**Kick-off: gyroscope-guided robot vacuum cleaner with charging dock**

Our retail customers want a plain household robot that cleans hard floors and short carpet while people are out, then returns to charge. It is for flats and small houses, for dry dust only. We plan 50,000 a year.

**Robot**
- No more than 370 mm across, bristles not counted, and 85 mm high, so that it passes under beds and kitchen units.
- No more than 3.0 kg.
- Holds 0.6 litres of dust, about 150 g.
- 1.8 kPa suction, 22 W at most, 1.8 hours of cleaning on one charge.
- Travels at 0.25 m/s or more.
- Works the carpet over a path at least 125 mm wide, and collects dust at least 25 mm beyond its own outline, for skirting boards and corners.
- Crosses door sills of 8 mm, and stops at stairs.
- Touches furniture softly, and notices a touch anywhere on its front.
- The user empties it, changes the filter and clears hair without tools.

**Dock**
- Stands free against a wall, within 140 x 140 mm of floor and 90 mm of height.
- Takes our stock mains adapter: 19 V, 0.6 A, barrel plug 5.5 x 2.1 mm.
- Recharges an empty robot within 6 hours, including one whose battery has cut itself off.

The battery must meet IEC 62133.

**Making it.** We are an appliance maker with our own plastics hall, toolroom, electronics line and final assembly. Around us are the usual suppliers: pressings, castings, machined and headed parts, extrusions, springs, rubber, foam, sintered parts, motors, batteries and connectors.

---

**What the floor asks for**

The robot may weigh 3.0 kg. I budget 2.7 kg, plus 0.15 kg of dust, so it puts 28 N on the floor. The hard cases are a door sill, a bump at full speed and a roller jammed by a carpet fringe. Energy is tight as well: 22 W for 1.8 hours would take 40 Wh.

**Sharing out a 330 mm disc**

The carpet path decides the layout. A roller long enough for it lies across the middle, where the drive wheels want to be too. I first try a motor in line with each wheel. The wheel's inner face is 107 mm from the centre line, so a 33 mm motor reaches in to 74 mm. The roller head with its drive needs about 99 mm on one side and 97 on the other, so the roller would shrink to about 100 mm. I therefore lay each motor crosswise ahead of its wheel and join them with a train of gears outboard of both. The roller keeps its 150 mm, with 142 mm of blade and bristle.

The wheels are 65 mm in diameter, 230 mm apart and 10 mm behind the centre. One caster stands 128 mm ahead of them. The bin fills the rear, and battery and main board fill the front. The caster's roller trails by 9 mm, so a full bin takes only 1.5 N x 65 / 119 = 0.8 N off it.

For the skirting board, a larger roller is no help in a round body. Two side brushes of 64 mm radius turn inward at the front. Diagonally ahead they reach 198 mm from the centre, about 29 mm past the bumper's rubber strip.

**Wheels that follow the floor**

Fixed wheels would lose grip as soon as the nose rides onto a sill. A vertical slide needs guides and height that I don't have. I make the gear case the suspension arm: it swings about the motor's own axis, 60.6 mm ahead of the axle, by 24 degrees. That lets the wheel drop 60.6 x sin 24° = 25 mm. A spring pulls a horn 21 mm above the pivot with 17.3 N, which gives 17.3 x 21 / 60.6 = 6 N at the tyre.

The motor turns at 5,200 rpm and four spur stages give 60.6:1. So the wheel makes 86 rpm and the robot 0.29 m/s. Three stages would need about 3.9:1 each, and a last gear of 51 teeth, 41 mm across. With its wall, that case would hang some 3 mm below the underside.

Rated torque at the wheel is 0.15 N m, or 4.6 N of thrust each. The shaft power is 1.35 W from a 2.5 W motor, which leaves room for the losses of four meshes. The driver limits the current, and so the torque, to 0.4 N m. The last mesh then carries 0.4 / 0.0128 = 31 N. On a 3.8 mm face of module 0.8, with a form factor of 0.26, that is 39 MPa. Moist nylon yields at about 45 MPa, so the teeth have to be tested under repeated peaks. Nylon and acetal alternate along the train, so no gear runs on its own material. The 6 mm steel axle turns in two oiled sintered bushes. With 10 N on the tyre the inner one takes 10 x 22.5 / 13 = 17 N.

**Roller and air**

The roller is 40 mm across and turns at 1,100 rpm, a rim speed of 2.3 m/s. Its 8,100 rpm motor needs 7.4:1. A belt alone would want a pulley of 89 teeth, 56 mm across, on an axis only 20 mm above the floor. So a 3:1 belt drives an idler, whose pinion drives the roller. At the rated 0.035 N m the roller takes 4 W from a 5 W motor. The head is screwed down and does not float. Its clip-on guard has runners of 23 degrees that lift it onto a sill.

The blower could stay in the body, with only the dust coming out. That needs a second sealed air joint behind the filter, and ducts in the bin's space. I put it in the bin: one gasket seals the inlet, the exhaust leaves through the bin's own wall, and two sprung pins feed the motor. The price is that the bin can't be rinsed. Only the dust chamber and filter open, under a clipped lid. A rubber flap holds the dust in when the bin is carried.

**Touch, sight and charging**

At 0.29 m/s the loaded robot carries 0.12 J. The bumper moves 4 mm against two springs of 1 to 2 N each, which absorb 12 mJ. They are there for sensing; the rubber strip and the end stops take the rest. Four posts guide the bumper, and a fin at each end keeps a high hit from tilting it. Five infrared eyes look through a dark window, and five sensors look down for stairs.

The battery is a bought pack of four 18650 cells of 3 Ah with protection, which is the simplest way to IEC 62133. Laid flat in a row, the cells would fill nearly all of the 75 mm between caster well and roller housing. Stacked two by two they take 37.5 mm, and the board still fits above. At their limits the drives draw 2 x 0.49 + 1.5 + 0.85 + 2 x 0.47 = 4.3 A, against the pack's 5 A.

The robot docks nose first. Contacts in the dock's upright face would have to meet a moving bumper. Mine are bronze leaves in a low ramp, which press up on two plated pads beside the caster. The skirt under the bumper has an arch to let them pass. The charger works without the controller, so it also wakes a pack that has cut off.

**Making and fitting**

At 50,000 a year the housings, gears and covers are injection moulded. The chassis is PC-ABS, as it carries everything; most other housings are ABS. The chassis' floor and the shell are 3 mm thick and most other walls about 2 mm, with 0.6 degrees of draft. The shell's six screw posts have slots that point at the body's centre and give 0.45 mm each way. At 147 mm out, that takes up 0.3 % of difference in shrinkage. Pads and contacts are stamped, axles and caster stem cold headed, foams and thin rubber die cut.

Wheel arms, roller head, bin and dock are built aside. The arms drop into half-round saddles and the wheel covers hold them down; then the springs are hooked in through slots. Bumper, main board and shell follow. Leads run above the modules to keyed sockets, with slack at the arms' pivots and loops at the eyes, so the shell can be lifted and unplugged. The bin, filter and roller come out by hand; a side brush has one screw and the battery door two.

**Against the brief**

- Size: met. 333 mm over the rubber strip, 80 mm high, against 370 and 85.
- Mass: not shown yet. 2.7 kg against 3.0 is a budget, so the parts have to be added up; 2.84 kg with the dock.
- Dust: to be measured on a first bin, as the estimate has only 7 % to spare. A chamber 48 mm deep would hold 0.59 litres, just too little. So it is 52 mm deep, which makes 0.59 x 52 / 48 = 0.64 litres.
- Suction: to be tested. The blower's 56 mm impeller has a tip speed of 47 m/s at 16,000 rpm. With the inlet shut it reaches about two thirds of 1.2 x 47² = 2.7 kPa, which is the rated 1.8 kPa. The trade measures suction that way too: no air flows, so the filter takes nothing. But there is nothing to spare for leaks at the seals, which have to be measured. The blower is also rated at 14.4 V and the pack gives 14.2 V, less as it empties, so its maker has to wind it for a lower voltage.
- Power: open even with a slowed roller, as 0.1 W to spare rests on estimates; each drive's input has to be measured. The blower takes 12 W. The other drives give 7.7 W at their shafts and, at about 60 % efficiency, draw 7.7 / 0.6 = 13 W, so with 3.3 V x 0.2 A = 0.7 W for the electronics all of them together would take 25.5 W. The roller's share is 4 / 0.6 = 6.7 W, of which by estimate 1.5 W heats the motor's winding at any speed. At rated load the controller therefore slows the roller to 30 % of its speed. It then takes 1.5 + 0.3 x 5.2 = 3.1 W, and the robot 25.5 - 6.7 + 3.1 = 21.9 W. Carpet has to be tested at that speed.
- Run time: to be tested, and the weakest point. With cells of 2 Ah, 14.2 V x 2 Ah = 28.4 Wh would last 1.8 hours only at a mean of 15.8 W, and 1.3 hours at 22 W. So the pack has cells of 3 Ah: 42.6 Wh, or 1.9 hours at 22 W. That is only 8 % to spare, so the pack's real capacity has to be tested.
- Speed: met, 0.29 m/s against 0.25.
- Carpet path: met, 142 mm against 125.
- Reach: met diagonally ahead, 29 mm. Missed straight to the side, where the bristles end 3 mm short of the robot's widest point, and straight ahead, where they end 15 mm short of the nose. Along walls the controller would have to keep turning the robot's diagonal to the skirting board, which costs time. So the miss stays open: the bristles must reach 28 mm further sideways and 40 mm further ahead, or the buyer must be asked whether the diagonal is enough.
- Sills: to be tested. Above roughly 0.17 N m, by estimate, the drive swings an arm out and lifts the body. That helps on a sill but can also happen on thick carpet, where a lower current limit has to be tried.
- Stairs and soft touch: to be tested. With floor sensors in the front half only, the robot couldn't see an edge that it backs toward, and could fall on someone below. So one more sits behind each wheel, 58 mm behind the axle. At 0.29 m/s that leaves 0.2 s to stop, and 0.12 s ahead, where the middle sensor sits 36 mm before the caster's roller. The bumper's springs take only a tenth of a bump at full speed, so the controller must slow the robot to 0.09 m/s when the eyes see furniture. Whether a touch at the bumper's ends trips a switch is still to be tried.
- Care without tools: met for bin, filter and roller; missed for hair wound behind a side brush, whose hub is held by a screw, and round the caster's pin, which is pressed in. The hub must snap onto its shaft, and the caster's roller into its fork together with the pin, so that both can be pulled out by hand. How firmly they must hold on carpet, and where fingers grip the small roller, has to be worked out and tried.
- Dock: met. 125 x 127 mm against 140 x 140, and 78.5 mm high against 90, with the given socket.
- Charging: to be tested. At 0.51 A the pack's 3 Ah would take 5.9 hours, plus the taper at the end. So the charger gives 0.57 A. At 16.8 V and about 90 % efficiency that takes 10.6 of the adapter's 11.4 W, and 5.3 hours, which leaves 0.7 for the taper and a cut-off pack's slow start.
- IEC 62133: to be tested, by the pack's supplier.
- Guidance and return: open. The model names no gyroscope yet; one must be chosen for the main board, and homing on the dock's infrared beams tested.

The model that follows doesn't have the snaps for side brushes and caster yet, and its release waits for them. It also waits for the reach to be settled, for a gyroscope, and for the test on carpet, since a slow roller that fails there needs another drive.

design.py (build123d, millimetres) builds the pieces and their assembly, and ends with product, the parts list, where each made piece names the folder of its shop programs. Part 1 of 4:

FILE: design.py
"""Gyroscope robot vacuum cleaner with its dock. The nose points to -x, the robot's left side is -y."""

from functools import cache
from itertools import accumulate
from math import acos, atan2, cos, degrees, hypot, pi, radians, sin, tan

from build123d import *


ADD, CUT, KEEP, ASIDE = Mode.ADD, Mode.SUBTRACT, Mode.INTERSECT, Mode.PRIVATE
DRAFT, SHUT_DRAFT, FAR = 0.6, 3, 200  # the steeper draft is for where a mould's halves shut on each other
LEAN, SHUT_LEAN = tan(radians(DRAFT)), tan(radians(SHUT_DRAFT))
SIDES = (-1, 1)


def polar(r, angle, about=(0, 0)):
    return about[0] + r * cos(radians(angle)), about[1] + r * sin(radians(angle))


def both(*places):
    """Each place on the robot's left and right."""
    return [(x, side * y) for x, y in places for side in SIDES]


# ---- Screws: thread-forming 2.9 and 2.2, with their holes and bosses
PILOT, CLEAR, BOSS, HEAD_ROOM = 2.3, 3.2, 6.4, 6.2
PILOT_S, CLEAR_S, BOSS_S = 1.75, 2.4, 4.8

# ---- Body
HEIGHT, BODY_R, FRONT_R, PLATE_R = 80, 163, 157.4, 157
WALL, THIN, RIB = 3, 2, 1.6
CORNER, CORNER_S = THIN / 2, RIB / 2  # radii of inside corners
UNDER, FLAT_R = 13, 151  # underside and its flat part
FLOOR = UNDER + WALL
RIM, SEAM, APRON, SHOULDER, DECK = 20, 26, 68, 73, 77.2
CEILING = DECK - WALL
SEAM_R = BODY_R + (SHOULDER - SEAM) * LEAN
SLANT, BUMPER_END, BUMPER_GAP, GAP_LEDGE = 18, -5.6, 8.8, 3.2
INSET_W, INSET_END, INSET_R, INSET_T, BEVEL = 82, 6, 14, 1.5, 6
BUTTON_D, BUTTON_TOP, BUTTON_TRAVEL = 15, 79, 0.3
BUTTON_FLANGE = CEILING - 1.7
BUTTONS = both((-121, 14))
DASH_ROWS, DASH_TOP, DASH_PITCH, DASH_W, DASH_DEPTH, DASH_SHIFT = 7, 62.5, 4.2, 2, 0.7, 0.43
DASH_BLOCKS = [(6.5, 17.1), (18.6, 28.8), (30.4, 42)]  # degrees behind the cross axis
DASH_BREAKS, DASH_GAP = [(13.4, 25.3, 37), (10.6, 22.5, 34.2)], 1.6
SHELL_SCREWS, TOWER_TOP, TOWER_D = both((-140, 27), (-57, 66), (72, 128)), 61, 10.6
SHELL_SLIP = 0.45  # the towers' slots point at the body's centre, so the shell stays centred however the two shrink
PLATE_PEGS = both((20, 70))
STUB_DEPTH = 0.5  # of the reliefs in which the stubs of gates lie
SHELL_GATE, INSET_GATE, INSET_GATE_W = (25, 0), (-70, INSET_W / 2), 14
RIBS = [  # ends and top of each rib on the floor's right half
    (((-43.5, 8), (-24, 8)), 30), (((-54, 28), (-24, 28)), 30), (((-38, -1), (-38, 57)), 28), (((-69, 36), (-69, 52)), 36),
    (((-69, 52), (-57, 66)), 38), (((-57, 66), (-57, 82)), 30), (((-102, 22), (-93, 22)), 36), (((-128, 13), (-140, 27)), 26),
    (((51, 122), (72, 128)), 30), (((72, 128), (92, 112)), 26),
]

# ---- Bumper
BUMPER_R, BUMPER_X, BUMPER_LOW, BUMPER_TOP, BUMPER_IN = 164, -3, 24, 79, 161.3
BUMPER_TRAVEL = 4
WINDOW_LOW, WINDOW_TOP, WINDOW_SHORT, WINDOW_T, WINDOW_SUNK = 33, 59, 22.7, 2.1, 1.9
BUFFER_LOW, BUFFER_TOP, BUFFER_T, BUFFER_END = 24.5, 31.4, 2, -13
BUFFER_RIB, BUFFER_SUNK = (26.5, 30), 1  # it lies in a groove of the bumper
SKIRT_LOW, SKIRT_KNEE, SKIRT_IN, SKIRT_END = 10.8, 15.5, 152, (12.7, 19.5)
ARCH_HALF, ARCH_HIGH = 43, 15  # the dock's contacts pass through this arch under the nose
GUIDE_FRONT, GUIDE_SIDE, GUIDE_D, GUIDE_PLAY, LUG_TOP = (-132, 50), (-114.5, 85), 8.8, 0.8, 33
GUIDES = both(GUIDE_FRONT, GUIDE_SIDE)
RETURN_X, RETURN_Z, RETURN_L, RETURN_D = GUIDE_FRONT[0] + 4.7, BUMPER_LOW + 1.7, 18, 6.2
PUSHER_X, PUSHER_Y = -118.5, 66
FIN_X, FIN_IN, FLANK_X = -16, 150.8, -8.5  # the rear guides, 116 behind the front ones, and the start of the high wall behind them

# ---- Switches, sensors, battery and main board
SWITCH_L, SWITCH_W, SWITCH_H, SWITCH_HOLE, PLUNGER_OUT, PLUNGER_TRAVEL = 8, 12.8, 6, 4.2, 5, 4
BUMP_SWITCH_X = PUSHER_X + 1 + PLUNGER_OUT
EYE_ANGLES, EYE_R, EYE_Z, EYE_W, EYE_L, EYE_SCREW = (128, 154, 180, 206, 232), 145, 47, 26, 16, -8.5
EYE_CELL, HOOD_REACH, HOOD_T = 6.7, 5.4, 1.4
DROPS = [(145, 124, 0), (144.6, 180, 0), (145, 236, 180), (134.5, 59.6, 30.4), (134.5, -59.6, 149.6)]  # radius, angle, and turn about itself; the last two are behind the wheels
DROP_W, DROP_L, DROP_TOP, DROP_CELL, DROP_EAR, DROP_LOW = 15, 8.6, 20, 3, 10.8, UNDER + 0.7
PCB = 1.6
BOARD_Z, BOARD_FRONT, BOARD_REAR, BOARD_HALF, BOARD_CORNER = 56, -132, -64, 60, 16
BOARD_SCREWS = both((-102, 22), (-69, 52))
KEY_H, KEY_D = 7.3, 3.5
PEG_D, PEG_BACK = 3, 4.6  # the peg of a Micro-Fit 3.0 socket, and how far it is behind the mouth
PACK_X, PACK_W, PACK_L = -73.5, 37.5, 68
POCKET_TOP, DOOR_T = UNDER + PACK_W + 0.4, 2.2
DOOR_SCREWS, DOOR_CUP, DOOR_SUNK = both((PACK_X - 5, 42.5)), 9.4, 2.5
PLUG_X, PLUG_Y, PLUG_SIZE = -49, -10.4, (8.3, 24, 10)  # the battery's connector, Micro-Fit 3.0
BAY_REAR, BAY_ENDS, BAY_TOP = PLUG_X + 5, (-33, 14), 29
PACK_LEAD, PACK_WAY = (PLUG_X, 7.7), (8.9, 11.4)  # the opening that its plug passes
PAD_X, PAD_Y, PAD_L, PAD_W, PAD_T, PAD_TAB = -122, 31, 20, 14, 0.4, 4
ROCKER, ROCKER_Z, ROCKER_WELL = (-38.5, 69), UNDER + 6, (19, 25)

# ---- Caster
CASTER_X, CASTER_D, CASTER_W, TRAIL, SKID_ANGLE, SKID_LOW = -118, 20, 14, 9, 27, 3
WELL_R, WELL_TOP, SWIVEL_TOP, FORK_Z, STEM_D = 19.3, 27, 47, 22, 3.96

# ---- Wheel arms
AXLE_X, WHEEL_D, WHEEL_W, WHEEL_Y, RIM_R = 10, 65, 16, 107, 29
AXLE_Z = WHEEL_D / 2
STAGES = [(0.5, 12, 32), (0.6, 12, 35), (0.7, 12, 38), (0.8, 13, 32)]  # module, pinion, wheel
SHIFT, BACKLASH = 0.3, 0.14
SHAFTS = [sum(m * (a + b) / 2 for m, a, b in STAGES[:k]) for k in range(5)]
ARM = SHAFTS[-1]
PIVOT_X, DROP_ANGLE = AXLE_X - ARM, 24
CASE_Y, CASE_ROOM, CASE_R, NOSE_R, SLEEVE_R, SLEEVE_L, TRUNNION_D = 124.5, 10, 16.4, 13, 16.3, 22, 8
CASE_H = THIN + CASE_ROOM
GEAR_L, GEAR_W, GEAR_PLAY, PIN_D, PIN_PLAY = 9.6, 3.8, 0.2, 2, 0.15
STUB_D = 5.6  # the relief that faces each pinion's end, in which its gate's stub runs free
LONG_PIN, SHORT_PIN = (-3, 18), (0, 14)  # foot and length; the short one stands on the motor's face
PIN_SEAT, PIN_SLIP = PIN_D + 0.04, 0.15  # the cover's holes, and how far its slots reach each way
SHAFT_END, COLLAR_D, COLLAR_L = 7.2, 7.8, 1  # the motor's shaft and the axle's collar, on which the gears stop
HORN, HORN_R = 21, 4
CASE_SCREWS = [(0, HORN), (14, -15.2), (ARM + 17.4, 0)]
AXLE_D, AXLE_L, SQUARE, SQUARE_L, AXLE_END = 5.96, 29, 4.2, 8.5, CASE_H + 3.5
BUSH_D, BUSH_L, BUSH_LIP = 9, 4, 1  # sintered bush, ISO 2795, and the shoulder behind it
MOTOR_D, MOTOR_BOSS, MOTOR_SHAFT, MOTOR_HOLES = 27.7, 10, 2.3, 8  # 365 and 385 size motors, two M2.5
WHEEL_MOTOR_L, ROLLER_MOTOR_L = 33, 38
HOOD_FRONT, HOOD_REAR, HOOD_IN, HOOD_OUT, HOOD_TOP, ARCH_TOP = -70, 47, 103.5, 143.3, 63, 69
HOOD_SCREWS, HOOD_DOWELS = [(-36, 146.4), (18, 146.4), (50.1, 120)], [(-26, 145.2), (8, 145.2)]
ARM_PLAY, THRUST_RIBS = 0.3, (-20, 45, 125)
SPRING_Y, SPRING_Z, SPRING_D = CASE_Y + 7, AXLE_Z + HORN, 8
ANCHOR_X, ANCHOR_D, ANCHOR_POST, ANCHOR_END = 37, 5, (124.4, 128.4), 135.8  # the spring's peg, and the stout post that it stands out from
HORN_DROPPED = polar(HORN, 90 - DROP_ANGLE, (PIVOT_X, AXLE_Z))
LIFT_SWITCH = (HORN_DROPPED[0] + BOSS_S / 2 - 2 + PLUNGER_OUT, 120.3, HORN_DROPPED[1] - SWITCH_H / 2 + 0.4)

# ---- Side brushes
BRUSH_X, BRUSH_Y, BRUSH_R, TUFTS = -90, 99, 64, 3
BRUSH_ANGLES = {-1: 180, 1: 147}
HUB_R, HUB_LOW, HUB_ARM, HUB_TOP, ARM_R, TUFT = 10.5, 4.5, 9, 12.4, 22, 3
BRUSH_SQUARE, BRUSH_SEAT = 5, 8.6
GEARBOX_H, GEARBOX_EARS, GEARBOX_NOSE, BRUSH_MOTOR_AT = 11, 16, 16, 15

# ---- Roller head
ROLLER_X, ROLLER_R, BRISTLE_R, ROLLER_HALF = 2, 20, 20.7, 75
CORE_D, CORE_BORE, GROOVE_R, CHEVRON, STRIP_T, STRIP_HALF = 20, 13.6, 8, 3.5, 2, 71
RAIL_R, FLANGE_R, TAB_R, STRIP_ENDS, TAB_ENDS = 12, 13.5, 10.6, (-72.2, 69.8), (-74.8, 73.3)
CHANNEL_R, HEAD_Y, HEAD_END, TUNNEL_END, BLOCK, BLOCK_L = 21.5, -83, 81.7, 94.6, 12, 6
THROAT_X, THROAT_HALF, THROAT_LOW, THROAT_TOP = 32.3, 32, 28, 41
HEAD_SCREWS = both((ROLLER_X - 28.8, 44), (ROLLER_X + 28.8, 44))
HEAD_LUGS = [(-26.5, -0.8), (26.5, -0.8)]
GUARD_LOW, GUARD_HALF, MOUTH_HALF, HOOK_Y, HOOK_W, HOOK_Z = 4.4, 25.5, 16, 57, 8, 21.5
RUNNERS, RUNNER_X = (-78, -51, -17, 17, 51, 88), -39
LIP_X, LIP_T, LIP_TABS, LIP_TAB = 20.7, 1, (-64, -32, 0, 32, 64), 14
BELT_PITCH, BELT_L, BELT_W, PULLEYS = 2, 116, 3, (12, 36)  # GT2 belt
PITCH_R = [teeth * BELT_PITCH / 2 / pi for teeth in PULLEYS]
PULLEY_R = [r - 0.25 for r in PITCH_R]
BELT_FREE = BELT_L - pi * sum(PITCH_R)
BELT_SPAN = (BELT_FREE + (BELT_FREE**2 - 8 * (PITCH_R[1] - PITCH_R[0]) ** 2) ** 0.5) / 4
BELT_ANGLE = 155
IDLER = (0, ARM - SHAFTS[-2])
ROLLER_MOTOR = polar(BELT_SPAN, BELT_ANGLE, IDLER)
DRIVE_R = 15.8
DRIVE_SCREWS = [(16.9, 9), (-18.9, 8.5), polar(NOSE_R + 1.2, BELT_ANGLE - 20, ROLLER_MOTOR)]

# ---- Bin
BIN_LOW, BIN_SEAM, BIN_TOP, BIN_HALF, BIN_R = FLOOR + 0.1, 48, 72.3, 114.2, 163.2
BIN_FRONT, BIN_NECK, BIN_SIDE, DUST_LEFT = 35, 96, 107.5, -76
SEAL_GAP, SEAL_T, SEAL_W = 1.3, 2, 3.2
TUB_TOP, TOP_LOW = BIN_SEAM - SEAL_GAP / 2, BIN_SEAM + SEAL_GAP / 2
LID_LOW = BIN_TOP - THIN
LEDGE = LID_LOW - SEAL_GAP
BIN_SCREWS, BIN_TOWER = [(45, 85), (45, -67), (140, 52), (108, -90)], 55.5
BIN_EDGE = [(BIN_FRONT, BIN_NECK), (52, BIN_NECK), (63.5, BIN_SIDE), (101, BIN_SIDE), (107.7, BIN_HALF), (FAR, BIN_HALF)]
GRILLE_FROM, GRILLE_TO, GRILLE_W, GRILLE_PITCH = -40, -22, 3.2, 5.2
GRILLE_ROWS = [28 + k * GRILLE_PITCH for k in range(4)] + [52.6 + k * GRILLE_PITCH for k in range(3)]
FILTER_FRONT, FILTER_REAR, CLEAN_LEFT, CLEAN_RIGHT = 66, 81, -58, 14  # middles of the inner walls
FILTER_W, FILTER_H, FILTER_T, FRAME_T = 67, 49.5, 12.2, 1.6
FILTER_Y, KEY_RIB, FILTER_TAB = (CLEAN_LEFT + CLEAN_RIGHT) / 2, 2.4, 8
LID_LEFT, LID_STEP, LID_REAR, LEDGE_W = CLEAN_LEFT - 3.5, FILTER_REAR + 6, 128, 4
BLOWER, BLOWER_R, BLOWER_LOW, BLOWER_H, BLOWER_EAR, EAR_Z = (117, -20), 32, 25.5, 18.5, 38, 28
BLOWER_EARS = [polar(BLOWER_EAR, a, BLOWER) for a in (45, 135, 225)]
OUTLET_X, OUTLET_W, OUTLET_Y = 137.5, 21, CLEAN_LEFT + 3.2
LEAD_X, LEAD_DEPTH = FILTER_REAR + 9, 2.7  # the slot that the blower's two wires fill
HINGE_X, HINGE_Y, HINGE_Z, KNUCKLE, KNUCKLE_W, POST_W = BIN_FRONT - 3.5, 52, LID_LOW - SEAL_GAP / 2, 5.2, 8, 4
TOP_EYE, LID_EYE = PIN_D - 0.08, PIN_D + 0.2
TUB_FOOT = (BIN_FRONT + (TUB_TOP - BIN_LOW) * LEAN - HINGE_X, HINGE_Z - BIN_LOW)  # from the hinge; the lid swings right round, and lies on it
LID_OPEN = round(180 + degrees(atan2(*TUB_FOOT) + acos((BIN_TOP - HINGE_Z) / hypot(*TUB_FOOT))), 1)
CLIP_X, CLIP_W, CLIP_T, CLIP_KNEE, CLIP_LOW, BEAD_Z, BEAD, CLIP_BEND = 91, 14, 1.6, 40.5, 35.2, 43, 1.3, 3.5
LATCH_X, LATCH_Z, LATCH_HALF, LATCH_TURN, LATCH_BAR = 127, 67, 10.4, 4.5, 3  # its pivot
SCOOP_FRONT, SCOOP_END, SCOOP_LOW, SCOOP_LIP, CHEEK = 140.5, 156.3, 52.5, 56.8, 1.7  # the finger's hollow, open 16 high under the shell
LATCH_SEAT, LATCH_SPRING_X, LATCH_SCREW, LATCH_TOP, TAIL_X, TAIL_Z = 58, 135.5, (121.8, 0), 68.6, 120.5, 65
LATCH_FLOOR = LATCH_Z - (LATCH_Z - SCOOP_LOW) * cos(radians(LATCH_TURN)) - (SCOOP_END - LATCH_X) * sin(radians(LATCH_TURN))
CATCH_X, CATCH_PLAY, CATCH_RAMP = 154.5, 0.4, 25
CONTACT_Y, CONTACT_Z, CONTACT_POST = -85, 41.6, (28, -91.8)

# ---- Dock
DOCK_FRONT, DOCK_BACK, DOCK_HALF, DOCK_LOW, DOCK_SEAM, DOCK_TOP = 167, 209, 63, 1, 39.5, 78.5
DOCK_AT = Pos(0, -8)
CAP_R, CAP_EDGE, RAMP_TOP, RAMP_ANGLE, RAMP_BLEND = 9, 3, 12.4, 6, 2
RAMP_END, NOTCH_END, NOTCH_HALF = 84, 134, 20
STAGE_X, STAGE_Z, STAGE_HALF, DISH_R = 97, 10, 42, 162  # the ramp is level where the contacts stand and where the skirt comes
JACK_X, JACK_W, JACK_H, JACK_PIN_Z = 194.5, 13.4, 15, 11.5  # barrel socket 5.5 x 2.1
LAMP = (192, -17)
DOCK_SOLE = DOCK_LOW + 1.8
SOLE_FRONT = 102
CAP_SCREWS, CAP_TOWER, SOLE_SCREWS, SOLE_TOWER = both((179, 52)), 67, both((176, PAD_Y)), 5.6
DOCK_BOARD, DOCK_BOARD_Z, DOCK_BOARD_SCREWS = (184, 205, 37), 46.5, both((199, 33))
DOCK_WAY = (199, -43)  # the hole in the deck that the leads' plugs pass
BEAM_X, BEAM_Y, BAFFLE_ROOF, BAFFLE_PEGS = DOCK_BOARD[0] + 2.6, 11, 53, both((175, 5.8))
LEAF_X, LEAF_W, LEAF_T, LEAF_WINDOW = 185, 10, 0.5, (102, 146)
LEAF_RUNS = [(16, 0), (34.5, 2), (14.5, 22), (24, -20)]  # length and slope in degrees of each straight, from the root
LEAF_PEGS = both((LEAF_X - 2.2, PAD_Y))


# ---------------------------------------------------------------- Sketches and features


def outline(points, r=0):
    with BuildSketch() as sketch:
        Polygon(*points, align=None)
        if r:
            fillet(sketch.vertices(), r)
    return sketch.sketch


def rect(x0, x1, y0, y1, r=0):
    (x0, x1), (y0, y1) = sorted((x0, x1)), sorted((y0, y1))
    return outline([(x0, y0), (x1, y0), (x1, y1), (x0, y1)], r)


def rects(places, dx, dy, r=0):
    return [rect(x - dx / 2, x + dx / 2, y - dy / 2, y + dy / 2, r) for x, y in places]


def pair(x0, x1, y0, y1, r=0):
    """A rectangle on the robot's left and right."""
    return [rect(x0, x1, side * y0, side * y1, r) for side in SIDES]


def discs(places, d):
    with BuildSketch() as sketch:
        with Locations(*places):
            Circle(d / 2)
    return sketch.sketch


def bar(a, b, width, round_ends=False):
    with BuildSketch() as sketch:
        length, angle = hypot(b[0] - a[0], b[1] - a[1]), degrees(atan2(b[1] - a[1], b[0] - a[0]))
        with Locations(((a[0] + b[0]) / 2, (a[1] + b[1]) / 2)):
            if round_ends:
                SlotCenterToCenter(length, width, rotation=angle)
            else:
                Rectangle(length, width, rotation=angle)
    return sketch.sketch


def slots(places, d, slip):
    """Rounds that are drawn out by slip each way, toward the origin and from it."""
    if not slip:
        return discs(places, d)
    return [bar(*[polar(side * slip, degrees(atan2(y, x)), (x, y)) for side in SIDES], d, True) for x, y in places]


def wrap(*circles):
    """The outline of a band drawn tight round circles (centre, radius), which are listed anticlockwise."""
    normals = []
    for (a, ra), (b, rb) in zip(circles, circles[1:] + circles[:1]):
        normals.append(degrees(atan2(b[1] - a[1], b[0] - a[0]) - acos((ra - rb) / hypot(b[0] - a[0], b[1] - a[1]))))
    with BuildSketch() as sketch:
        with BuildLine():
            for k, (centre, r) in enumerate(circles):
                following, following_r = circles[(k + 1) % len(circles)]
                CenterArc(centre, r, normals[k - 1], (normals[k] - normals[k - 1]) % 360)
                Line(polar(r, normals[k], centre), polar(following_r, normals[k], following))
        make_face()
    return sketch.sketch


def grown(sketch, by, r=0):
    with BuildSketch() as result:
        add(sketch)
        offset(amount=by, kind=Kind.INTERSECTION)
        if r:
            fillet(result.vertices(), r)
    return result.sketch


def pad(sketches, z0, z1, draft=DRAFT, mode=ADD, on=Plane.XY):
    """Extrudes from z0, where the sketches have their size, to z1, toward which their sides lean in by the draft."""
    way, start, solids = on.z_dir * (1 if z1 > z0 else -1), on.offset(z0), []
    for sketch in sketches if isinstance(sketches, list) else [sketches]:
        for face in (start * sketch).faces():
            solid = extrude(face, abs(z1 - z0), dir=way, mode=ASIDE).solid()
            if draft:
                flanks = [f for f in solid.faces() if abs(f.normal_at().dot(way)) < 0.5]
                solid = solid.draft(flanks, Plane(start.origin, z_dir=way), draft)
            solids.append(solid)
    if mode != ASIDE:
        add(solids, mode=mode)
    return solids


def cut(sketches, z0, z1, draft=0, on=Plane.XY):
    return pad(sketches, z0, z1, draft, CUT, on)


def level(shape, z):
    """The edges that lie at one height."""
    return [edge for edge in shape.edges() if all(abs((edge @ k).Z - z) < 0.001 for k in (0, 0.5, 1))]


def hollow(sketch, z0, z1, r, draft=DRAFT):
    """A cut with an inside corner of radius r round its floor, which is the end toward which it narrows."""
    floor = z0 if draft < 0 else z1
    add([solid.fillet(r, level(solid, floor)) for solid in pad(sketch, z0, z1, draft, ASIDE)], mode=CUT)


def roots(part, places, z):
    """The circles in which round posts stand on a face."""
    circles = [edge for edge in level(part, z) if edge.is_closed and edge.geom_type == GeomType.CIRCLE]
    return [edge for edge in circles if any((edge.arc_center - (*at, z)).length < 0.01 for at in places)]


def feet(part, z):
    """The edges in which walls stand on a level face."""
    return [edge for face in part.faces().filter_by_position(Axis.Z, z - 0.01, z + 0.01) for wire in face.inner_wires() for edge in wire.edges()]


def drill(places, d, z0, z1, on=Plane.XY):
    return cut(discs(places, d), z0, z1, on=on)


def across(sketch, y0=-FAR, y1=FAR, mode=ADD):
    """Extrudes a side view (x, z) from y0 to y1."""
    return pad(sketch, -y0, -y1, 0, mode, Plane.XZ)


def turned(profile, at=(0, 0), mode=ADD, rounds=()):
    """Revolves a profile (r, z) about an upright axis; rounds: (number of a corner, radius)."""
    with BuildSketch(Plane.XZ) as section:
        Polygon(*profile, align=None)
        for corner, radius in rounds:
            fillet(section.vertices().sort_by_distance((*profile[corner], 0))[0], radius)
    solid = Pos(*at) * revolve(section.sketch, Axis.Z, mode=ASIDE)
    if mode != ASIDE:
        add(solid, mode=mode)
    return solid


def bore(places, d, z0, z1, lead_in=0.3):
    """Holes from z0 to z1, with a lead-in at z0."""
    hole = [(0, z0), (d / 2 + lead_in, z0), (d / 2, z0 + (lead_in if z1 > z0 else -lead_in)), (d / 2, z1), (0, z1)]
    add([turned(hole, place, ASIDE) for place in places], mode=CUT)


def slot_bore(places, d, slip, z0, z1, lead_in):
    """Holes or slots from z0 to z1, with a lead-in at z0."""
    if not slip:
        return bore(places, d, z0, z1, lead_in)
    cut(slots(places, d, slip), z0, z1)
    cut(slots(places, d, slip), z0 + (lead_in if z1 > z0 else -lead_in), z0, -45)


def bosses(places, z0, z1, d=BOSS, pilot=PILOT, depth=8.5):
    """Screw bosses from z0 to z1, where they are d across, with a pilot hole and its lead-in."""
    way = 1 if z1 > z0 else -1
    pad(discs(places, d), z1, z0, -DRAFT)
    r, taper, bottom = pilot / 2, depth / 2 * LEAN, z1 - way * depth
    hole = [(0, z1), (r + 0.35, z1), (r + taper, z1 - way * 0.35), (r - taper, bottom), (0, bottom)]
    add([turned(hole, place, ASIDE) for place in places], mode=CUT)


def towers(places, z0, z1, cups=False, slip=0):
    """Hollow posts that take a screw from below, with its head just under their top. A cup there centres the other piece's boss.
    With slip, post, hole and cup are oblong."""
    pad(slots(places, TOWER_D, slip), z0 + 1, z1 + 2 * cups)
    cut(slots(places, HEAD_ROOM, slip), z1 - THIN, z0 - 1, -DRAFT)
    cut(slots(places, CLEAR, slip), z1 - THIN, z1)
    if cups:
        slot_bore(places, BOSS + 0.25, slip, z1 + 2, z1, 0.6)


def teeth(module, count, shift, phase=0):
    """An involute spur gear of 20 degrees pressure angle, with a tooth at the angle phase."""
    pitch = module * count / 2
    base, tip, root = pitch * cos(radians(20)), pitch + module * (1 + shift), pitch - module * (1.25 - shift)
    involute = lambda r: tan(acos(base / r)) - acos(base / r)
    thick = module * (pi / 2 + 2 * shift * tan(radians(20)) - BACKLASH / 2)
    half = lambda r: degrees(thick / 2 / pitch + involute(pitch) - involute(max(r, base)))
    start = max(base, root) if base > root + 0.05 else root
    flank = (start, (start + tip) / 2, tip)
    with BuildSketch() as sketch:
        with BuildLine() as line:
            edges = []
            for k in range(count):
                at = phase + k * 360 / count
                for side in SIDES:
                    edges.append(Edge.make_three_point_arc(*[polar(r, at + side * half(r)) for r in flank]))
                    if start > root:
                        edges.append(Edge.make_line(polar(root, at + side * half(root)), polar(start, at + side * half(start))))
                edges.append(Edge.make_line(polar(tip, at - half(tip)), polar(tip, at + half(tip))))
                edges.append(Edge.make_line(polar(root, at + half(root)), polar(root, at + 360 / count - half(root))))
            add(edges)
        make_face(line.edges())
    return sketch.sketch


def slant_x(z, back=0):
    """Where the bumper's slanted end, or an edge parallel to it, lies at height z."""
    return BUMPER_END + back + (BUMPER_TOP - z) * tan(radians(SLANT))


def beyond_slant(back, way):
    """Side view of all that lies behind (way 1) or ahead of (way -1) a slanted edge."""
    return outline([(slant_x(0, back), 0), (way * FAR, 0), (way * FAR, 80), (slant_x(80, back), 80)])


def bumper_r(z):
    return BUMPER_R + (SHOULDER - z) * LEAN


def ramp_z(x):
    return RAMP_TOP - (DOCK_FRONT - x) * tan(radians(RAMP_ANGLE))


def eye_place(angle):
    return Rot(0, 0, angle) * Pos(EYE_R, 0, EYE_Z)


EYE_SCREWS = [tuple((eye_place(a) * Pos(0, EYE_SCREW)).position)[:2] for a in EYE_ANGLES]
DROPS_AT = [Rot(0, 0, angle) * Pos(r, 0) * Rot(0, 0, turn) for r, angle, turn in DROPS]
DROP_SCREWS = [tuple((at * Pos(0, DROP_EAR)).position)[:2] for at in DROPS_AT]


# ---------------------------------------------------------------- Body


def hood_outline(side=1, inset=0, r=0):
    corners = [(HOOD_FRONT, HOOD_IN), (HOOD_REAR, HOOD_IN), (HOOD_REAR, HOOD_OUT), (HOOD_FRONT + 6.5, HOOD_OUT), (HOOD_FRONT, HOOD_OUT - 6.5)]
    plan = outline([(x, side * y) for x, y in corners[::side]])
    return grown(plan, -inset, r) if inset else plan


def saddles(side):
    """The two half-round seats in which a wheel arm swings."""
    return [
        *across(discs([(PIVOT_X, AXLE_Z)], 2 * SLEEVE_R + 0.1), side * (HOOD_IN - 1), side * (HOOD_IN + 3), ASIDE),
        *across(discs([(PIVOT_X, AXLE_Z)], TRUNNION_D + 0.3), side * (HOOD_OUT - 3), side * (HOOD_OUT + 0.6), ASIDE),
    ]


def anchor_hole(side):
    return across(discs([(ANCHOR_X, SPRING_Z)], PILOT_S), side * ANCHOR_END, side * (ANCHOR_END - 9.6), ASIDE)


def peg_windows():
    """Openings under the spring pegs, through which the mould reaches them."""
    with BuildPart() as windows:
        pad(pair(ANCHOR_X - 3.8, ANCHOR_X + 3.8, ANCHOR_POST[0], ANCHOR_END + 1.4), UNDER, AXLE_Z + 1, SHUT_DRAFT)
        pad(pair(0, FAR, ANCHOR_POST[1] - 0.5, FAR), UNDER, AXLE_Z + 1, mode=KEEP)
    return list(windows.solids())


def bay_outline():
    return rect(100, FAR, -BIN_HALF - 0.4, BIN_HALF + 0.4)


def bay_opening():
    """Where the bin passes through the shell."""
    return pad(bay_outline(), BIN_TOP + 0.5, FLOOR, -DRAFT, ASIDE)


def bay_notch():
    """Where the bin passes through the rim of the chassis."""
    return pad(bay_outline(), FLOOR, SEAM + 1, -DRAFT, ASIDE)


def chassis_tray():
    with BuildSketch() as feather_edge:
        add(bay_outline())
        Circle(FLAT_R + 2.5, mode=CUT)
    with BuildPart() as tail:
        turned([(0, UNDER), (FLAT_R, UNDER), (SEAM_R + 0.1, RIM), (SEAM_R, SEAM), (0, SEAM)])
        across(beyond_slant(BUMPER_GAP, -1), mode=CUT)
    with BuildPart() as tail_room:
        turned([(0, FLOOR), (FLAT_R - 0.7, FLOOR), (SEAM_R - WALL - 0.1, RIM + 1.4), (SEAM_R - WALL, SEAM), (SEAM_R - WALL, APRON), (0, APRON)], rounds=[(1, WALL / 2), (2, WALL / 2)])
        pad(rect(slant_x(RIM, BUMPER_GAP) + WALL, FAR, -FAR, FAR), FLOOR, APRON, -DRAFT, KEEP)
    with BuildPart() as tray:
        high = APRON - 0.3
        turned([(0, UNDER), (FLAT_R, UNDER), (FRONT_R, RIM), (FRONT_R - (high - RIM) * LEAN, high), (0, high)])
        # The wall stays high only beside the wheels, where it shows in the gap behind the bumper.
        across(outline([(-FAR, BUMPER_LOW - 0.3), (FLANK_X, BUMPER_LOW - 0.3), (FLANK_X + 1, APRON), (-FAR, APRON)]), mode=CUT)
        add(tail.part)
        turned([(0, FLOOR), (FLAT_R - 1.2, FLOOR), (FRONT_R - WALL, RIM + 1), (FRONT_R - WALL + (APRON - RIM) * LEAN, APRON), (0, APRON)], mode=CUT, rounds=[(1, WALL / 2), (2, WALL / 2)])
        add(tail_room.part, mode=CUT)
        add(bay_notch(), mode=CUT)
        cut(feather_edge.sketch, UNDER, FLOOR)
    return tray.part


def footed(walls, r=CORNER_S):
    """Walls that stand on the chassis' floor, with their feet rounded."""
    with BuildPart(mode=ASIDE) as standing:
        add(walls)
        pad(discs([(0, 0)], 2 * FAR), UNDER, FLOOR, 0)
        fillet(feet(standing, FLOOR), r)
        drill([(0, 0)], 2 * FAR, UNDER, FLOOR)
    return list(standing.solids())


@cache
def make_chassis():
    """Carries every module."""
    root = FLOOR - 0.5
    with BuildPart() as chassis:
        # Wheel wells with saddles, screw bosses and spring anchors
        pad([hood_outline(side) for side in SIDES], AXLE_Z, root, -DRAFT)
        pad([hood_outline(side, -WALL) for side in SIDES], root, FLOOR, 0)
        fillet(feet(chassis, FLOOR), CORNER)
        for side in SIDES:
            cut(hood_outline(side, THIN), AXLE_Z, root, DRAFT)
            add(saddles(side), mode=CUT)
            pad(discs([(ANCHOR_X, SPRING_Z)], ANCHOR_D), -side * ANCHOR_END, -side * (ANCHOR_POST[1] - 1), -DRAFT, on=Plane.XZ)
        pad(pair(ANCHOR_X - 3.5, HOOD_REAR - THIN - 0.4, *ANCHOR_POST), root, SPRING_Z + 3.6)
        pad(pair(ANCHOR_X - 4, HOOD_REAR - 1, *ANCHOR_POST), root, AXLE_Z - 0.5)
        add(anchor_hole(-1) + anchor_hole(1), mode=CUT)
        bosses(both(*HOOD_SCREWS), root, AXLE_Z, 7)
        bosses(both(*HOOD_DOWELS), root, AXLE_Z, 5.6, 2.5, 14)
        turned([(0, root), (FLAT_R, root), (FRONT_R - 1.2, RIM + 0.5), (FRONT_R - 1.2, DECK), (0, DECK)], mode=KEEP)
        add(chassis_tray())
        inner, outer = HOOD_IN + THIN + 0.3, HOOD_OUT - THIN - 0.4
        for side in SIDES:
            step, rear = ANCHOR_POST[0] - 0.2, HOOD_REAR - THIN - 0.4
            corners = [(PIVOT_X - 1, inner), (rear, inner), (rear, step), (ANCHOR_X - 4.5, step), (ANCHOR_X - 4.5, outer), (PIVOT_X - 1, outer)]
            cut(outline([(x, side * y) for x, y in corners]), UNDER, FLOOR)
        cut(pair(ANCHOR_X - 6, ANCHOR_X + 3.8, ANCHOR_POST[1] - 0.5, ANCHOR_END + 1.4), UNDER, FLOOR, DRAFT)
        add(peg_windows(), mode=CUT)
        ribs = [pad(bar((a[0], side * a[1]), (b[0], side * b[1]), RIB + 0.3), root, top, mode=ASIDE) for (a, b), top in RIBS for side in SIDES]
        add([solid for rib in ribs for solid in footed(rib, CORNER / 2)])
        # Battery pocket, the bay for its connector and the caster well, all open below
        pocket = rect(PACK_X - PACK_W / 2 - 0.3, PACK_X + PACK_W / 2 + 0.3, -PACK_L / 2 - 1, PACK_L / 2 + 1, 1)
        bay = rect(PACK_X + PACK_W / 2 - 3, BAY_REAR, *BAY_ENDS)
        add(footed(pad(grown(pocket, THIN), POCKET_TOP + THIN, root, -DRAFT, ASIDE) + pad(grown(bay, THIN), BAY_TOP + THIN, root, -DRAFT, ASIDE)))
        pad(discs(DOOR_SCREWS, 7), root, UNDER + 10)
        pad(discs(DOOR_SCREWS, DOOR_CUP + 3.4), root, UNDER + DOOR_SUNK + 2.3)
        hollow(pocket, POCKET_TOP, UNDER, CORNER_S, -DRAFT)
        hollow(bay, BAY_TOP, UNDER, CORNER / 2, -DRAFT)
        drill(DOOR_SCREWS, PILOT, UNDER, UNDER + 10)
        drill(DOOR_SCREWS, DOOR_CUP + 0.4, UNDER, UNDER + DOOR_SUNK)
        cut(rects([PACK_LEAD], *PACK_WAY, 1), BAY_TOP, BAY_TOP + THIN)
        caster = [(CASTER_X, 0)]
        add(footed(pad(discs(caster, 2 * (WELL_R + THIN)), root, WELL_TOP + THIN, mode=ASIDE)))
        pad(discs(caster, 9), WELL_TOP, SWIVEL_TOP)
        hollow(discs(caster, 2 * WELL_R), UNDER, WELL_TOP, CORNER)
        bore(caster, 4.2, WELL_TOP, SWIVEL_TOP)
        # Posts for the shell, the main board and the bin's contacts, cored from below
        towers(SHELL_SCREWS, UNDER, TOWER_TOP, cups=True, slip=SHELL_SLIP)
        bosses(BOARD_SCREWS, root, BOARD_Z)
        bosses([CONTACT_POST], root, CONTACT_Z)
        for places, top in ((BOARD_SCREWS, BOARD_Z), ([CONTACT_POST], CONTACT_Z), (both(*HOOD_SCREWS), AXLE_Z)):
            cut(discs(places, 3.4), top - 11.5, UNDER, -DRAFT)
        # Bumper guides, wide enough for it to rock on a corner hit; spring pockets and switch seats
        cut(rects([(x + BUMPER_TRAVEL / 2, y) for x, y in GUIDES], GUIDE_D + BUMPER_TRAVEL + 0.1, GUIDE_D + GUIDE_PLAY, 3.5), UNDER, FLOOR)
        seat, y = RETURN_X + RETURN_L, GUIDE_FRONT[1]
        pad(pair(seat - 9, seat + THIN, y - 5.4, y + 5.4), root, RETURN_Z + 4)
        cut(pair(seat - 12, seat, y - 3.4, y + 3.4), RETURN_Z - RETURN_D / 2 - 0.1, RETURN_Z + 5, -DRAFT)
        cut(pair(seat - 7, seat, y - 3.3, y + 3.3), RETURN_Z, FLOOR, DRAFT)
        switch_x = BUMP_SWITCH_X + SWITCH_L / 2
        bosses(both((switch_x, PUSHER_Y - SWITCH_HOLE), (switch_x, PUSHER_Y + SWITCH_HOLE)), root, BUMPER_LOW, BOSS_S, PILOT_S, 8)
        # Side brush drives, drop sensors, charging pads, and the power switch in a well that keeps door sills off it
        drill(both((BRUSH_X, BRUSH_Y)), GEARBOX_NOSE + 0.3, UNDER, FLOOR)
        bosses(both((BRUSH_X - GEARBOX_EARS, BRUSH_Y), (BRUSH_X + GEARBOX_EARS, BRUSH_Y)), root, FLOOR + GEARBOX_H - THIN, 6)
        cut([at * rects([(0, 0)], DROP_L - 1.8, DROP_W - 1.8, 2)[0] for at in DROPS_AT], UNDER, FLOOR)
        drill(DROP_SCREWS, CLEAR_S, UNDER, FLOOR)
        cut(rects(both(*[(PAD_X + end * (PAD_L / 2 - 0.5), PAD_Y) for end in SIDES]), 1.6, PAD_TAB + 0.2), UNDER, FLOOR)
        add(footed(pad(grown(rects([ROCKER], *ROCKER_WELL, 2)[0], THIN), ROCKER_Z + WALL, root, -DRAFT, ASIDE)))
        cut(rects([ROCKER], *ROCKER_WELL, 2), ROCKER_Z, UNDER, -DRAFT)
        cut(rects([ROCKER], 12.9, 19.2), ROCKER_Z, ROCKER_Z + WALL)
        # Roller opening, the guard's catches and the ramp up to the throat
        cut(rect(ROLLER_X - CHANNEL_R, ROLLER_X + CHANNEL_R, HEAD_Y - 2.4, HEAD_END), UNDER, FLOOR)
        cut([rect(ROLLER_X - 17, ROLLER_X + 17, HEAD_Y - 17, HEAD_Y), rect(ROLLER_X - 6.4, ROLLER_X + 6.4, HEAD_END - 1, TUNNEL_END)], UNDER, FLOOR)
        hooks = both((ROLLER_X, HOOK_Y))
        pad(rects(hooks, 2 * (GUARD_HALF + 2), HOOK_W + 1), root, HOOK_Z - 0.1)
        cut(rects(hooks, 2 * GUARD_HALF + 0.3, HOOK_W + 2), UNDER, HOOK_Z, -DRAFT)
        drill(HEAD_SCREWS, CLEAR, UNDER, FLOOR)
        sill = THROAT_X - THIN - 0.5
        across(outline([(sill - 4, root), (sill, root), (sill - 0.15, THROAT_LOW), (sill - 1.2, THROAT_LOW)]), -THROAT_HALF + 0.5, THROAT_HALF - 0.5)
        pad(rect(sill - 6, sill + 1, -THROAT_HALF - 1, -THROAT_HALF + 0.7), THROAT_LOW + 1, FLOOR, DRAFT, CUT)
        pad(rect(sill - 6, sill + 1, THROAT_HALF + 1, THROAT_HALF - 0.7), THROAT_LOW + 1, FLOOR, DRAFT, CUT)
        for x, r in ((sill - 4, WALL / 2), (sill, THROAT_X - THIN - sill)):  # behind it the housing's wall leaves no more room
            fillet(ShapeList(level(chassis, FLOOR)).sort_by_distance((x, 0, FLOOR))[0], r)
        # Bin bay: guide walls and end stops
        for side in SIDES:
            edge = [(x - 0.1, side * (y + 0.1)) for x, y in BIN_EDGE[:4]]
            guide = outline(edge + [(x - 0.9 * (k in (1, 2)), y + side * 2.2) for k, (x, y) in enumerate(edge)][::-1])
            stop = rect(BIN_FRONT - 2, BIN_FRONT + 0.3, side * 50, side * (BIN_NECK + 1))
            add(footed(pad(guide, root, 27, mode=ASIDE) + pad(stop, root, 38, mode=ASIDE)))
    return chassis.part


def dashes():
    strokes = []
    for row in range(DASH_ROWS):
        z, shift = DASH_TOP - row * DASH_PITCH, row * DASH_SHIFT
        for (start, end), gap in zip(DASH_BLOCKS, DASH_BREAKS[row % 2]):
            last = min(end + shift, DASH_BLOCKS[-1][1])
            for a, b in ((start + shift, gap + shift - DASH_GAP / 2), (gap + shift + DASH_GAP / 2, last)):
                strokes.append(bar((BODY_R * sin(radians(a)) + DASH_W / 2, z), (BODY_R * sin(radians(b)) - DASH_W / 2, z), DASH_W, True))
    with BuildPart() as grooves:
        across(strokes, 100, FAR)
        turned([(0, SEAM), (SEAM_R - DASH_DEPTH, SEAM), (BODY_R - DASH_DEPTH, SHOULDER), (0, SHOULDER)], mode=CUT)
        mirror(about=Plane.XZ)
    return grooves.part


@cache
def make_shell():
    with BuildPart() as room:
        turned([(0, SEAM), (SEAM_R - WALL, SEAM), (BODY_R - WALL, SHOULDER - 1), (BODY_R - 4.8, CEILING), (0, CEILING)])
        cut(rect(-FAR, slant_x(APRON, BUMPER_GAP) + WALL, -FAR, FAR), APRON, DECK, -DRAFT)
        pad(discs([(0, 0)], 2 * (PLATE_R - WALL)), SEAM, CEILING, 0.5)
    with BuildPart() as shell:
        turned([(0, SEAM), (SEAM_R, SEAM), (BODY_R, SHOULDER), (BODY_R - 3.4, DECK), (0, DECK)], rounds=[(2, 5), (3, 2)])
        across(beyond_slant(BUMPER_GAP, -1), mode=CUT)
        pad(discs([(0, 0)], 2 * PLATE_R - 0.6), APRON, DECK)
        pad(discs([(-GAP_LEDGE, 0)], 2 * PLATE_R - 1), APRON, APRON + THIN)  # a ledge low in the gap behind the bumper
        add(room.part, mode=CUT)
        add(bay_opening(), mode=CUT)
        add(dashes(), mode=CUT)
        bore(BUTTONS, BUTTON_D + 0.4, CEILING, DECK, 0.8)
        # Bosses, fences that aim the eye boards, the ribs that the bin slides under and the latch's catch
        pad([Rot(0, 0, angle) * rect(EYE_R - 6, EYE_R + 6, -EYE_W / 2 - 2, -EYE_W / 2 + 0.1) for angle in EYE_ANGLES], CEILING, EYE_Z)
        bosses(SHELL_SCREWS, CEILING, TOWER_TOP, depth=9.7)
        bosses(EYE_SCREWS, CEILING, EYE_Z + PCB, BOSS_S + 0.4, PILOT_S, 8.8)
        cut(discs(EYE_SCREWS, 2.6), EYE_Z + PCB + 10.5, DECK, -DRAFT)
        pad(pair(BIN_FRONT + 5, 140, 44.3, 45.7) + pair(BIN_FRONT + 5, 120, 84.3, 85.7), CEILING, BIN_TOP + 0.4)
        pad(rect(CATCH_X, CATCH_X + 2, -LATCH_HALF - 2, LATCH_HALF + 2), CEILING, BIN_TOP + 0.4)
        drill(PLATE_PEGS, 3.2, CEILING, DECK)
    return shell.part


def inset_outline(more=0):
    return rect(-FAR, INSET_END + more, -INSET_W / 2 - more, INSET_W / 2 + more, INSET_R + more)


@cache
def make_top_plate():
    with BuildPart() as plate:
        turned([(0, DECK), (PLATE_R, DECK), (PLATE_R - 0.04, HEIGHT), (0, HEIGHT)], rounds=[(2, 1.6)])
        cut(inset_outline(0.2), DECK, HEIGHT)
        rise = HEIGHT - DECK - INSET_T
        cut(inset_outline(0.2), DECK + INSET_T, HEIGHT + 0.2, -degrees(atan2(BEVEL, rise)))
        pad(discs(PLATE_PEGS, 3), DECK, DECK - 2)
        # Reliefs in the underside for the stubs of the shell's and the inset's gates
        cut(discs([SHELL_GATE], 10), DECK, DECK + STUB_DEPTH, 60)
        cut(rects([INSET_GATE], INSET_GATE_W + 2, 2 * STUB_DEPTH + 0.4), DECK, DECK + 1, DRAFT)
    return plate.part


@cache
def make_inset():
    with BuildPart() as inset:
        pad(inset_outline(), DECK, DECK + INSET_T, 0)
        pad(discs([(0, 0)], 2 * PLATE_R), DECK, HEIGHT, 0, KEEP)
        drill(BUTTONS, BUTTON_D + 0.4, DECK, HEIGHT)
    return inset.part

@cache
def make_button():
    """Pressed on a key of the main board; its flange is 0.5 under the deck, so that no tolerance presses the key."""
    r, flange, seat, under, socket = BUTTON_D / 2, BUTTON_FLANGE, BOARD_Z + PCB + KEY_H, BUTTON_TOP - 1.6, KEY_D / 2 - 0.015
    with BuildPart() as button:
        stem = [(0, under), (1.05, under), (1.15, seat), (socket, seat), (socket, seat - 2.7), (socket + 0.3, seat - 3), (2.9, seat - 3), (3.03, under)]
        cap = [(r - 1.5, under), (r - 1.4, flange), (r + 1.5, flange), (r + 1.5, flange + 1.2), (r, flange + 1.2), (r - 0.06, BUTTON_TOP), (0, BUTTON_TOP)]
        turned(stem + cap, rounds=[(13, 0.5)])
    return button.part


# ---------------------------------------------------------------- Bumper


def band(low, top, inside, outside, rounds=()):
    """A ring that follows the bumper's face, from so far inside it to so far outside."""
    profile = [(bumper_r(low) - inside, low), (bumper_r(low) + outside, low), (bumper_r(top) + outside, top), (bumper_r(top) - inside, top)]
    return turned(profile, (BUMPER_X, 0), ASIDE, rounds)


def eye_holes():
    """Openings behind the window, each about the axis of its infrared eye: three drawn forward, one to each side."""
    holes, low, high, half = [], EYE_Z - 3, EYE_Z + 10, EYE_CELL + 5.3
    for angle in EYE_ANGLES:
        c, s = polar(1, angle)
        x, y = polar(BUMPER_X * c + (BUMPER_IN**2 - (BUMPER_X * s) ** 2) ** 0.5, angle)
        if abs(y) < 100:
            wide = half * abs(c) + 1.5
            holes += pad(rect(y - wide, y + wide, low, high, 2), x + 9, x - 12, 0, ASIDE, Plane.YZ)
        else:
            wide = half * abs(s) + 2
            holes += across(rect(x - wide - 1, x + wide - 1, low, high, 2), y * 0.9, y * 1.12, ASIDE)
    return holes


@cache
def make_bumper():
    inner_low = BUMPER_IN - (BUMPER_TOP - BUMPER_LOW) * LEAN
    with BuildPart() as recess:
        add(band(WINDOW_LOW, WINDOW_TOP, WINDOW_SUNK, 1))
        across(beyond_slant(-WINDOW_SHORT, 1), mode=CUT)
    with BuildPart() as groove:
        add(band(*BUFFER_RIB, BUFFER_SUNK, 1))
        cut(rect(BUFFER_END - 1, FAR, -FAR, FAR), BUMPER_LOW, WINDOW_LOW)
    with BuildPart() as bumper:
        # A fin at each end runs between the chassis' rim and the wheel cover, so that a high hit can't tilt the bumper
        pad(pair(FIN_X - 1.3, FIN_X + 1.3, FIN_IN, FAR), BUMPER_LOW, AXLE_Z - 0.3)
        # Arms with bosses for the skirt, braces that push the switches and seats for the springs
        pad([rect(-FAR, x, y - 1.3, y + 1.3) for x, y in GUIDES], BUMPER_LOW, LUG_TOP - 1)
        pad([bar(a, b, 2.4) for a, b in zip(both(GUIDE_FRONT), both(GUIDE_SIDE))], BUMPER_LOW, LUG_TOP - 1.5)
        pad(pair(PUSHER_X - 2, PUSHER_X, PUSHER_Y - 2.5, PUSHER_Y + 2) + pair(PUSHER_X - 5.5, PUSHER_X - 1, PUSHER_Y - 2.2, PUSHER_Y - 0.4), BUMPER_LOW, LUG_TOP - 2)
        y = GUIDE_FRONT[1]
        pad(pair(RETURN_X - 1.8, RETURN_X, y - 3.4, y + 2.9), BUMPER_LOW, RETURN_Z + 3.6)
        pad(pair(RETURN_X - 1, RETURN_X + 3, y - 1.6, y + 1.6), BUMPER_LOW, RETURN_Z + 1.7)
        pad(discs(GUIDES, BOSS + 0.4), BUMPER_LOW, LUG_TOP)
        cut(discs(GUIDES, PILOT + 0.1), BUMPER_LOW, LUG_TOP, DRAFT)
        pad(discs([(BUMPER_X, 0)], 2 * BUMPER_IN + 2), 0, HEIGHT, 0, KEEP)
        profile = [(inner_low, BUMPER_LOW), (bumper_r(BUMPER_LOW), BUMPER_LOW), (BUMPER_R, SHOULDER), (BUMPER_IN + 1.1, BUMPER_TOP), (BUMPER_IN, BUMPER_TOP)]
        turned(profile, (BUMPER_X, 0), rounds=[(2, 10), (3, 0.6)])
        # A tongue behind the skirt's top edge locates it and takes a knock on it
        turned([(inner_low, BUMPER_LOW), (inner_low + 0.03, BUMPER_LOW - 2), (inner_low + 1.12, BUMPER_LOW - 2), (inner_low + 1.15, BUMPER_LOW)], (BUMPER_X, 0))
        across(beyond_slant(0, 1), mode=CUT)
        add([recess.part, groove.part], mode=CUT)
        add(eye_holes(), mode=CUT)
    return bumper.part


@cache
def make_window():
    with BuildPart() as window:
        low, top, inside = WINDOW_LOW + 0.1, WINDOW_TOP - 0.1, WINDOW_SUNK - 0.05
        add(band(low, top, inside, WINDOW_T - inside))
        across(beyond_slant(-WINDOW_SHORT - 0.15, 1), mode=CUT)
    return window.part


@cache
def make_buffer():
    with BuildPart() as buffer:
        add(band(BUFFER_RIB[0] + 0.05, BUFFER_RIB[1] - 0.05, BUFFER_SUNK - 0.1, 1))
        cut(rect(BUFFER_END - 1.3, FAR, -FAR, FAR), BUFFER_LOW, BUFFER_TOP)
        add(band(BUFFER_LOW, BUFFER_TOP, 0, BUFFER_T, [(1, 0.8), (2, 0.8)]))
        cut(rect(BUFFER_END, FAR, -FAR, FAR), BUFFER_LOW, BUFFER_TOP)
    return buffer.part


def skirt_sweep():
    """Side view of what is cut away where the skirt's ends sweep up."""
    x, z = SKIRT_END
    with BuildSketch() as sweep:
        with BuildLine():
            ThreePointArc((-45, SKIRT_LOW - 0.5), (-12, SKIRT_KNEE - 1.7), (x + 1, z + 0.3))
            Polyline((x + 1, z + 0.3), (x + 3, 0), (-45, 0), (-45, SKIRT_LOW - 0.5))
        make_face()
    return sweep.sketch


def skirt_arch():
    return pad(rect(-FAR, -100, -ARCH_HALF, ARCH_HALF), SKIRT_LOW - 1, ARCH_HIGH, SHUT_DRAFT, ASIDE)


def skirt_gusset(post):
    """Ties a post to the skirt's rim, and widens toward it."""
    angle = degrees(atan2(post[1], post[0]))
    rim = polar(SKIRT_IN + 2.5, angle, (BUMPER_X, 0))
    return outline([polar(GUIDE_D / 2 + 2, angle - 90, post), polar(18, angle - 90, rim), polar(18, angle + 90, rim), polar(GUIDE_D / 2 + 2, angle + 90, post)])


@cache
def make_skirt():
    """Screwed under the bumper. Its posts run in slots of the chassis and its flange under the floor."""
    top, r, flange = BUMPER_LOW, bumper_r(BUMPER_LOW) - 0.1, UNDER - 0.3
    with BuildSketch() as no_flange:
        add(discs([(BUMPER_X, 0)], 2 * r - 12))
        add(rect(-36, FAR, -FAR, FAR), mode=KEEP)
    with BuildPart() as skirt:
        pad([skirt_gusset(post) for post in GUIDES], SKIRT_LOW, flange, 0)
        pad(discs(GUIDES, GUIDE_D + 4.4), SKIRT_LOW, flange, 0)
        outside = [(r, top), (r - 0.2, SKIRT_KNEE), (r - 5.7, SKIRT_LOW), (SKIRT_IN, SKIRT_LOW)]
        turned(outside + [(SKIRT_IN, flange), (r - 6.5, flange), (r - 2.4, SKIRT_KNEE + 1), (r - 2.2, top)], (BUMPER_X, 0), rounds=[(1, 2), (5, CORNER), (6, CORNER)])
        cut(rect(SKIRT_END[0], FAR, -FAR, FAR), top, 0, -DRAFT)
        across(skirt_sweep(), mode=CUT)
        cut(no_flange.sketch, 0, SKIRT_KNEE)
        add(skirt_arch(), mode=CUT)
        pad(discs(GUIDES, GUIDE_D), flange, top)
        cut(discs(GUIDES, HEAD_ROOM - 0.3), top - THIN, SKIRT_LOW, -DRAFT)
        drill(GUIDES, CLEAR, top - THIN, top)
    return skirt.part


def coil(d, wire, length):
    with BuildPart() as spring:
        pad(discs([(0, 0)], d), 0, length, 0)
        drill([(0, 0)], d - 2 * wire, 0, length)
    return spring.part


RETURN_WIRE, ARM_WIRE, LATCH_WIRE, LATCH_SPRING_D = 0.45, 1, 0.7, 6.2
ARM_SPRING_X = PIVOT_X - BOSS_S / 2 - ARM_WIRE - 0.1
ARM_SPRING_L = ANCHOR_X + ANCHOR_D / 2 + ARM_WIRE + 0.1 - ARM_SPRING_X


def make_bumper_spring():
    return coil(RETURN_D, RETURN_WIRE, RETURN_L)


def make_arm_spring():
    # One open hook goes round the arm's horn, the other round the chassis' peg; they are drawn as closed eyes
    r = SPRING_D / 2
    eyes = [(0, r), (0, ARM_SPRING_L - r)]
    with BuildPart() as spring:
        across([discs(eyes, SPRING_D), rect(r - ARM_WIRE + 0.1, r - 0.1, r, ARM_SPRING_L - r)], -ARM_WIRE / 2, ARM_WIRE / 2)
        across(discs(eyes, SPRING_D - 2 * ARM_WIRE), mode=CUT)
        add(Pos(0, 0, SPRING_D - ARM_WIRE) * coil(SPRING_D, ARM_WIRE, ARM_SPRING_L - 2 * (SPRING_D - ARM_WIRE)))
    return spring.part


def make_latch_spring():
    return coil(LATCH_SPRING_D, LATCH_WIRE, LATCH_Z - LATCH_SEAT)


# ---------------------------------------------------------------- Underside, sensors and boards


@cache
def make_battery_door():
    with BuildPart() as door:
        low, half = UNDER - DOOR_T, PACK_W / 2 + 3
        pad(rect(PACK_X - half, BAY_REAR + 3, -DOOR_SCREWS[1][1] - 5.5, DOOR_SCREWS[1][1] + 5.5, 5), UNDER, low, 1)
        pad(pair(PACK_X - 14, PACK_X + 14, PACK_L / 2 + 0.15, PACK_L / 2 + 1.2), UNDER, UNDER + 2)
        pad(discs(DOOR_SCREWS, DOOR_CUP), UNDER, UNDER + DOOR_SUNK)
        drill(DOOR_SCREWS, HEAD_ROOM, low, low + DOOR_SUNK)
        drill(DOOR_SCREWS, CLEAR, low, UNDER + DOOR_SUNK)
    return door.part


PAD_BEND, PAD_FOLD = 0.4, 3
PAD_STRAIGHT = WALL - PAD_BEND + pi / 2 * (PAD_BEND + PAD_T / 2) + PAD_FOLD  # height of a tab before it is folded


@cache
def make_charging_pad(folded=True):
    """A plate whose two tabs pass through the floor and are folded over it; a lead is soldered to one."""
    high, outside = WALL if folded else 2 * PAD_STRAIGHT, PAD_BEND + PAD_T
    with BuildPart() as plate:
        with BuildSketch(Plane.XZ) as section:
            with Locations((0, high / 2)):
                RectangleRounded(PAD_L, high + 2 * PAD_T, outside)
                RectangleRounded(PAD_L - 2 * PAD_T, high, PAD_BEND, mode=CUT)
        extrude(section.sketch, PAD_TAB / 2, both=True)
        cut(rects([(0, 0)], PAD_L - 2 * (outside + PAD_FOLD) if folded else FAR, PAD_W), min(high, PAD_STRAIGHT), FAR)
        pad(rects([(0, 0)], PAD_L - 2 * outside - 1, PAD_W, 1), -PAD_T, 0, 0)
    return plate.part


@cache
def make_drop_case():
    """Opaque holder of a drop sensor, with one tube for the lamp, one for the eye, and an ear for its screw."""
    with BuildPart() as case:
        pad(bar((0, DROP_W / 2 - 1), (0, DROP_EAR), 2.2), FLOOR, DROP_TOP - 0.5)
        pad(discs([(0, DROP_EAR)], BOSS_S), FLOOR, FLOOR + 7.2)
        bore([(0, DROP_EAR)], PILOT_S, FLOOR, FLOOR + 7.2)
        pad(rects([(0, 0)], DROP_L, DROP_W, 2), FLOOR, DROP_TOP)
        pad(rects([(0, 0)], DROP_L - 2, DROP_W - 2, 2), FLOOR, DROP_LOW)
        cut(rects(both((0, DROP_CELL)), 4, 3.6, 1), DROP_TOP, DROP_LOW, DRAFT)
    return case.part


@cache
def make_drop_window():
    """Keeps dust out of the tubes; it is too thin to carry light past the wall between them."""
    return die_cut(rects([(0, 0)], DROP_L - 2.1, DROP_W - 2.1, 2), 0.5)


@cache
def make_eye_hood():
    """Two black tubes, so that the eye sees neither its lamp nor the bumper's lit edge. It slides over the board's edge, which is at z = 0,
    and the board's screw clamps its fork. The eye looks along z."""
    bore_half, high, screw_z = 2.3, 4.5, -EYE_L / 2 - 0.1
    inner, outer, half = EYE_CELL - bore_half - 1.3, EYE_CELL + bore_half + 1.3, -EYE_SCREW + 2.7
    tubes = lambda low: [rect(side * inner, side * outer, low, high + 1.3) for side in SIDES]
    bores = [rect(side * (EYE_CELL - bore_half), side * (EYE_CELL + bore_half), 0.04, high) for side in SIDES]
    floor = lambda x0, x1: rect(x0, x1, -HOOD_T, 0.04)
    with BuildPart() as hood:
        pad(tubes(PCB + 0.1), 0, -4.9, 0.5)
        cut(bores, 0, -5, -0.5)
        pad([floor(-half, half)] + tubes(-0.5), 0, HOOD_REACH, 0.5)
        cut(bores, 0, HOOD_REACH, -0.5)
        pad([floor(side * 4.3, side * half) for side in SIDES], 0, screw_z + CLEAR_S / 2, 0.5)
        pad([floor(-half, EYE_SCREW - CLEAR_S / 2), floor(EYE_SCREW + CLEAR_S / 2, EYE_SCREW + 2.7)], 0, screw_z - 2.6, 0.5)
    return hood.part


def board(shape, holes=(), d=CLEAR):
    with BuildPart() as blank:
        pad(shape, 0, PCB, 0)
        if holes:
            drill(holes, d, 0, PCB)
    return blank.part


BOARD_EDGE = [(BOARD_REAR, BOARD_HALF), (BOARD_FRONT + BOARD_CORNER, BOARD_HALF), (BOARD_FRONT, BOARD_HALF - BOARD_CORNER)]
BOARD_OUTLINE = BOARD_EDGE + [(x, -y) for x, y in BOARD_EDGE[::-1]]


def make_main_board():
    with BuildPart() as blank:
        add(board(outline(BOARD_OUTLINE), BOARD_SCREWS))
        drill([polar(-PEG_BACK, way, at) for _, at, way in map(SOCKETS.get, HEAVY)], PEG_D, 0, PCB)
    return blank.part
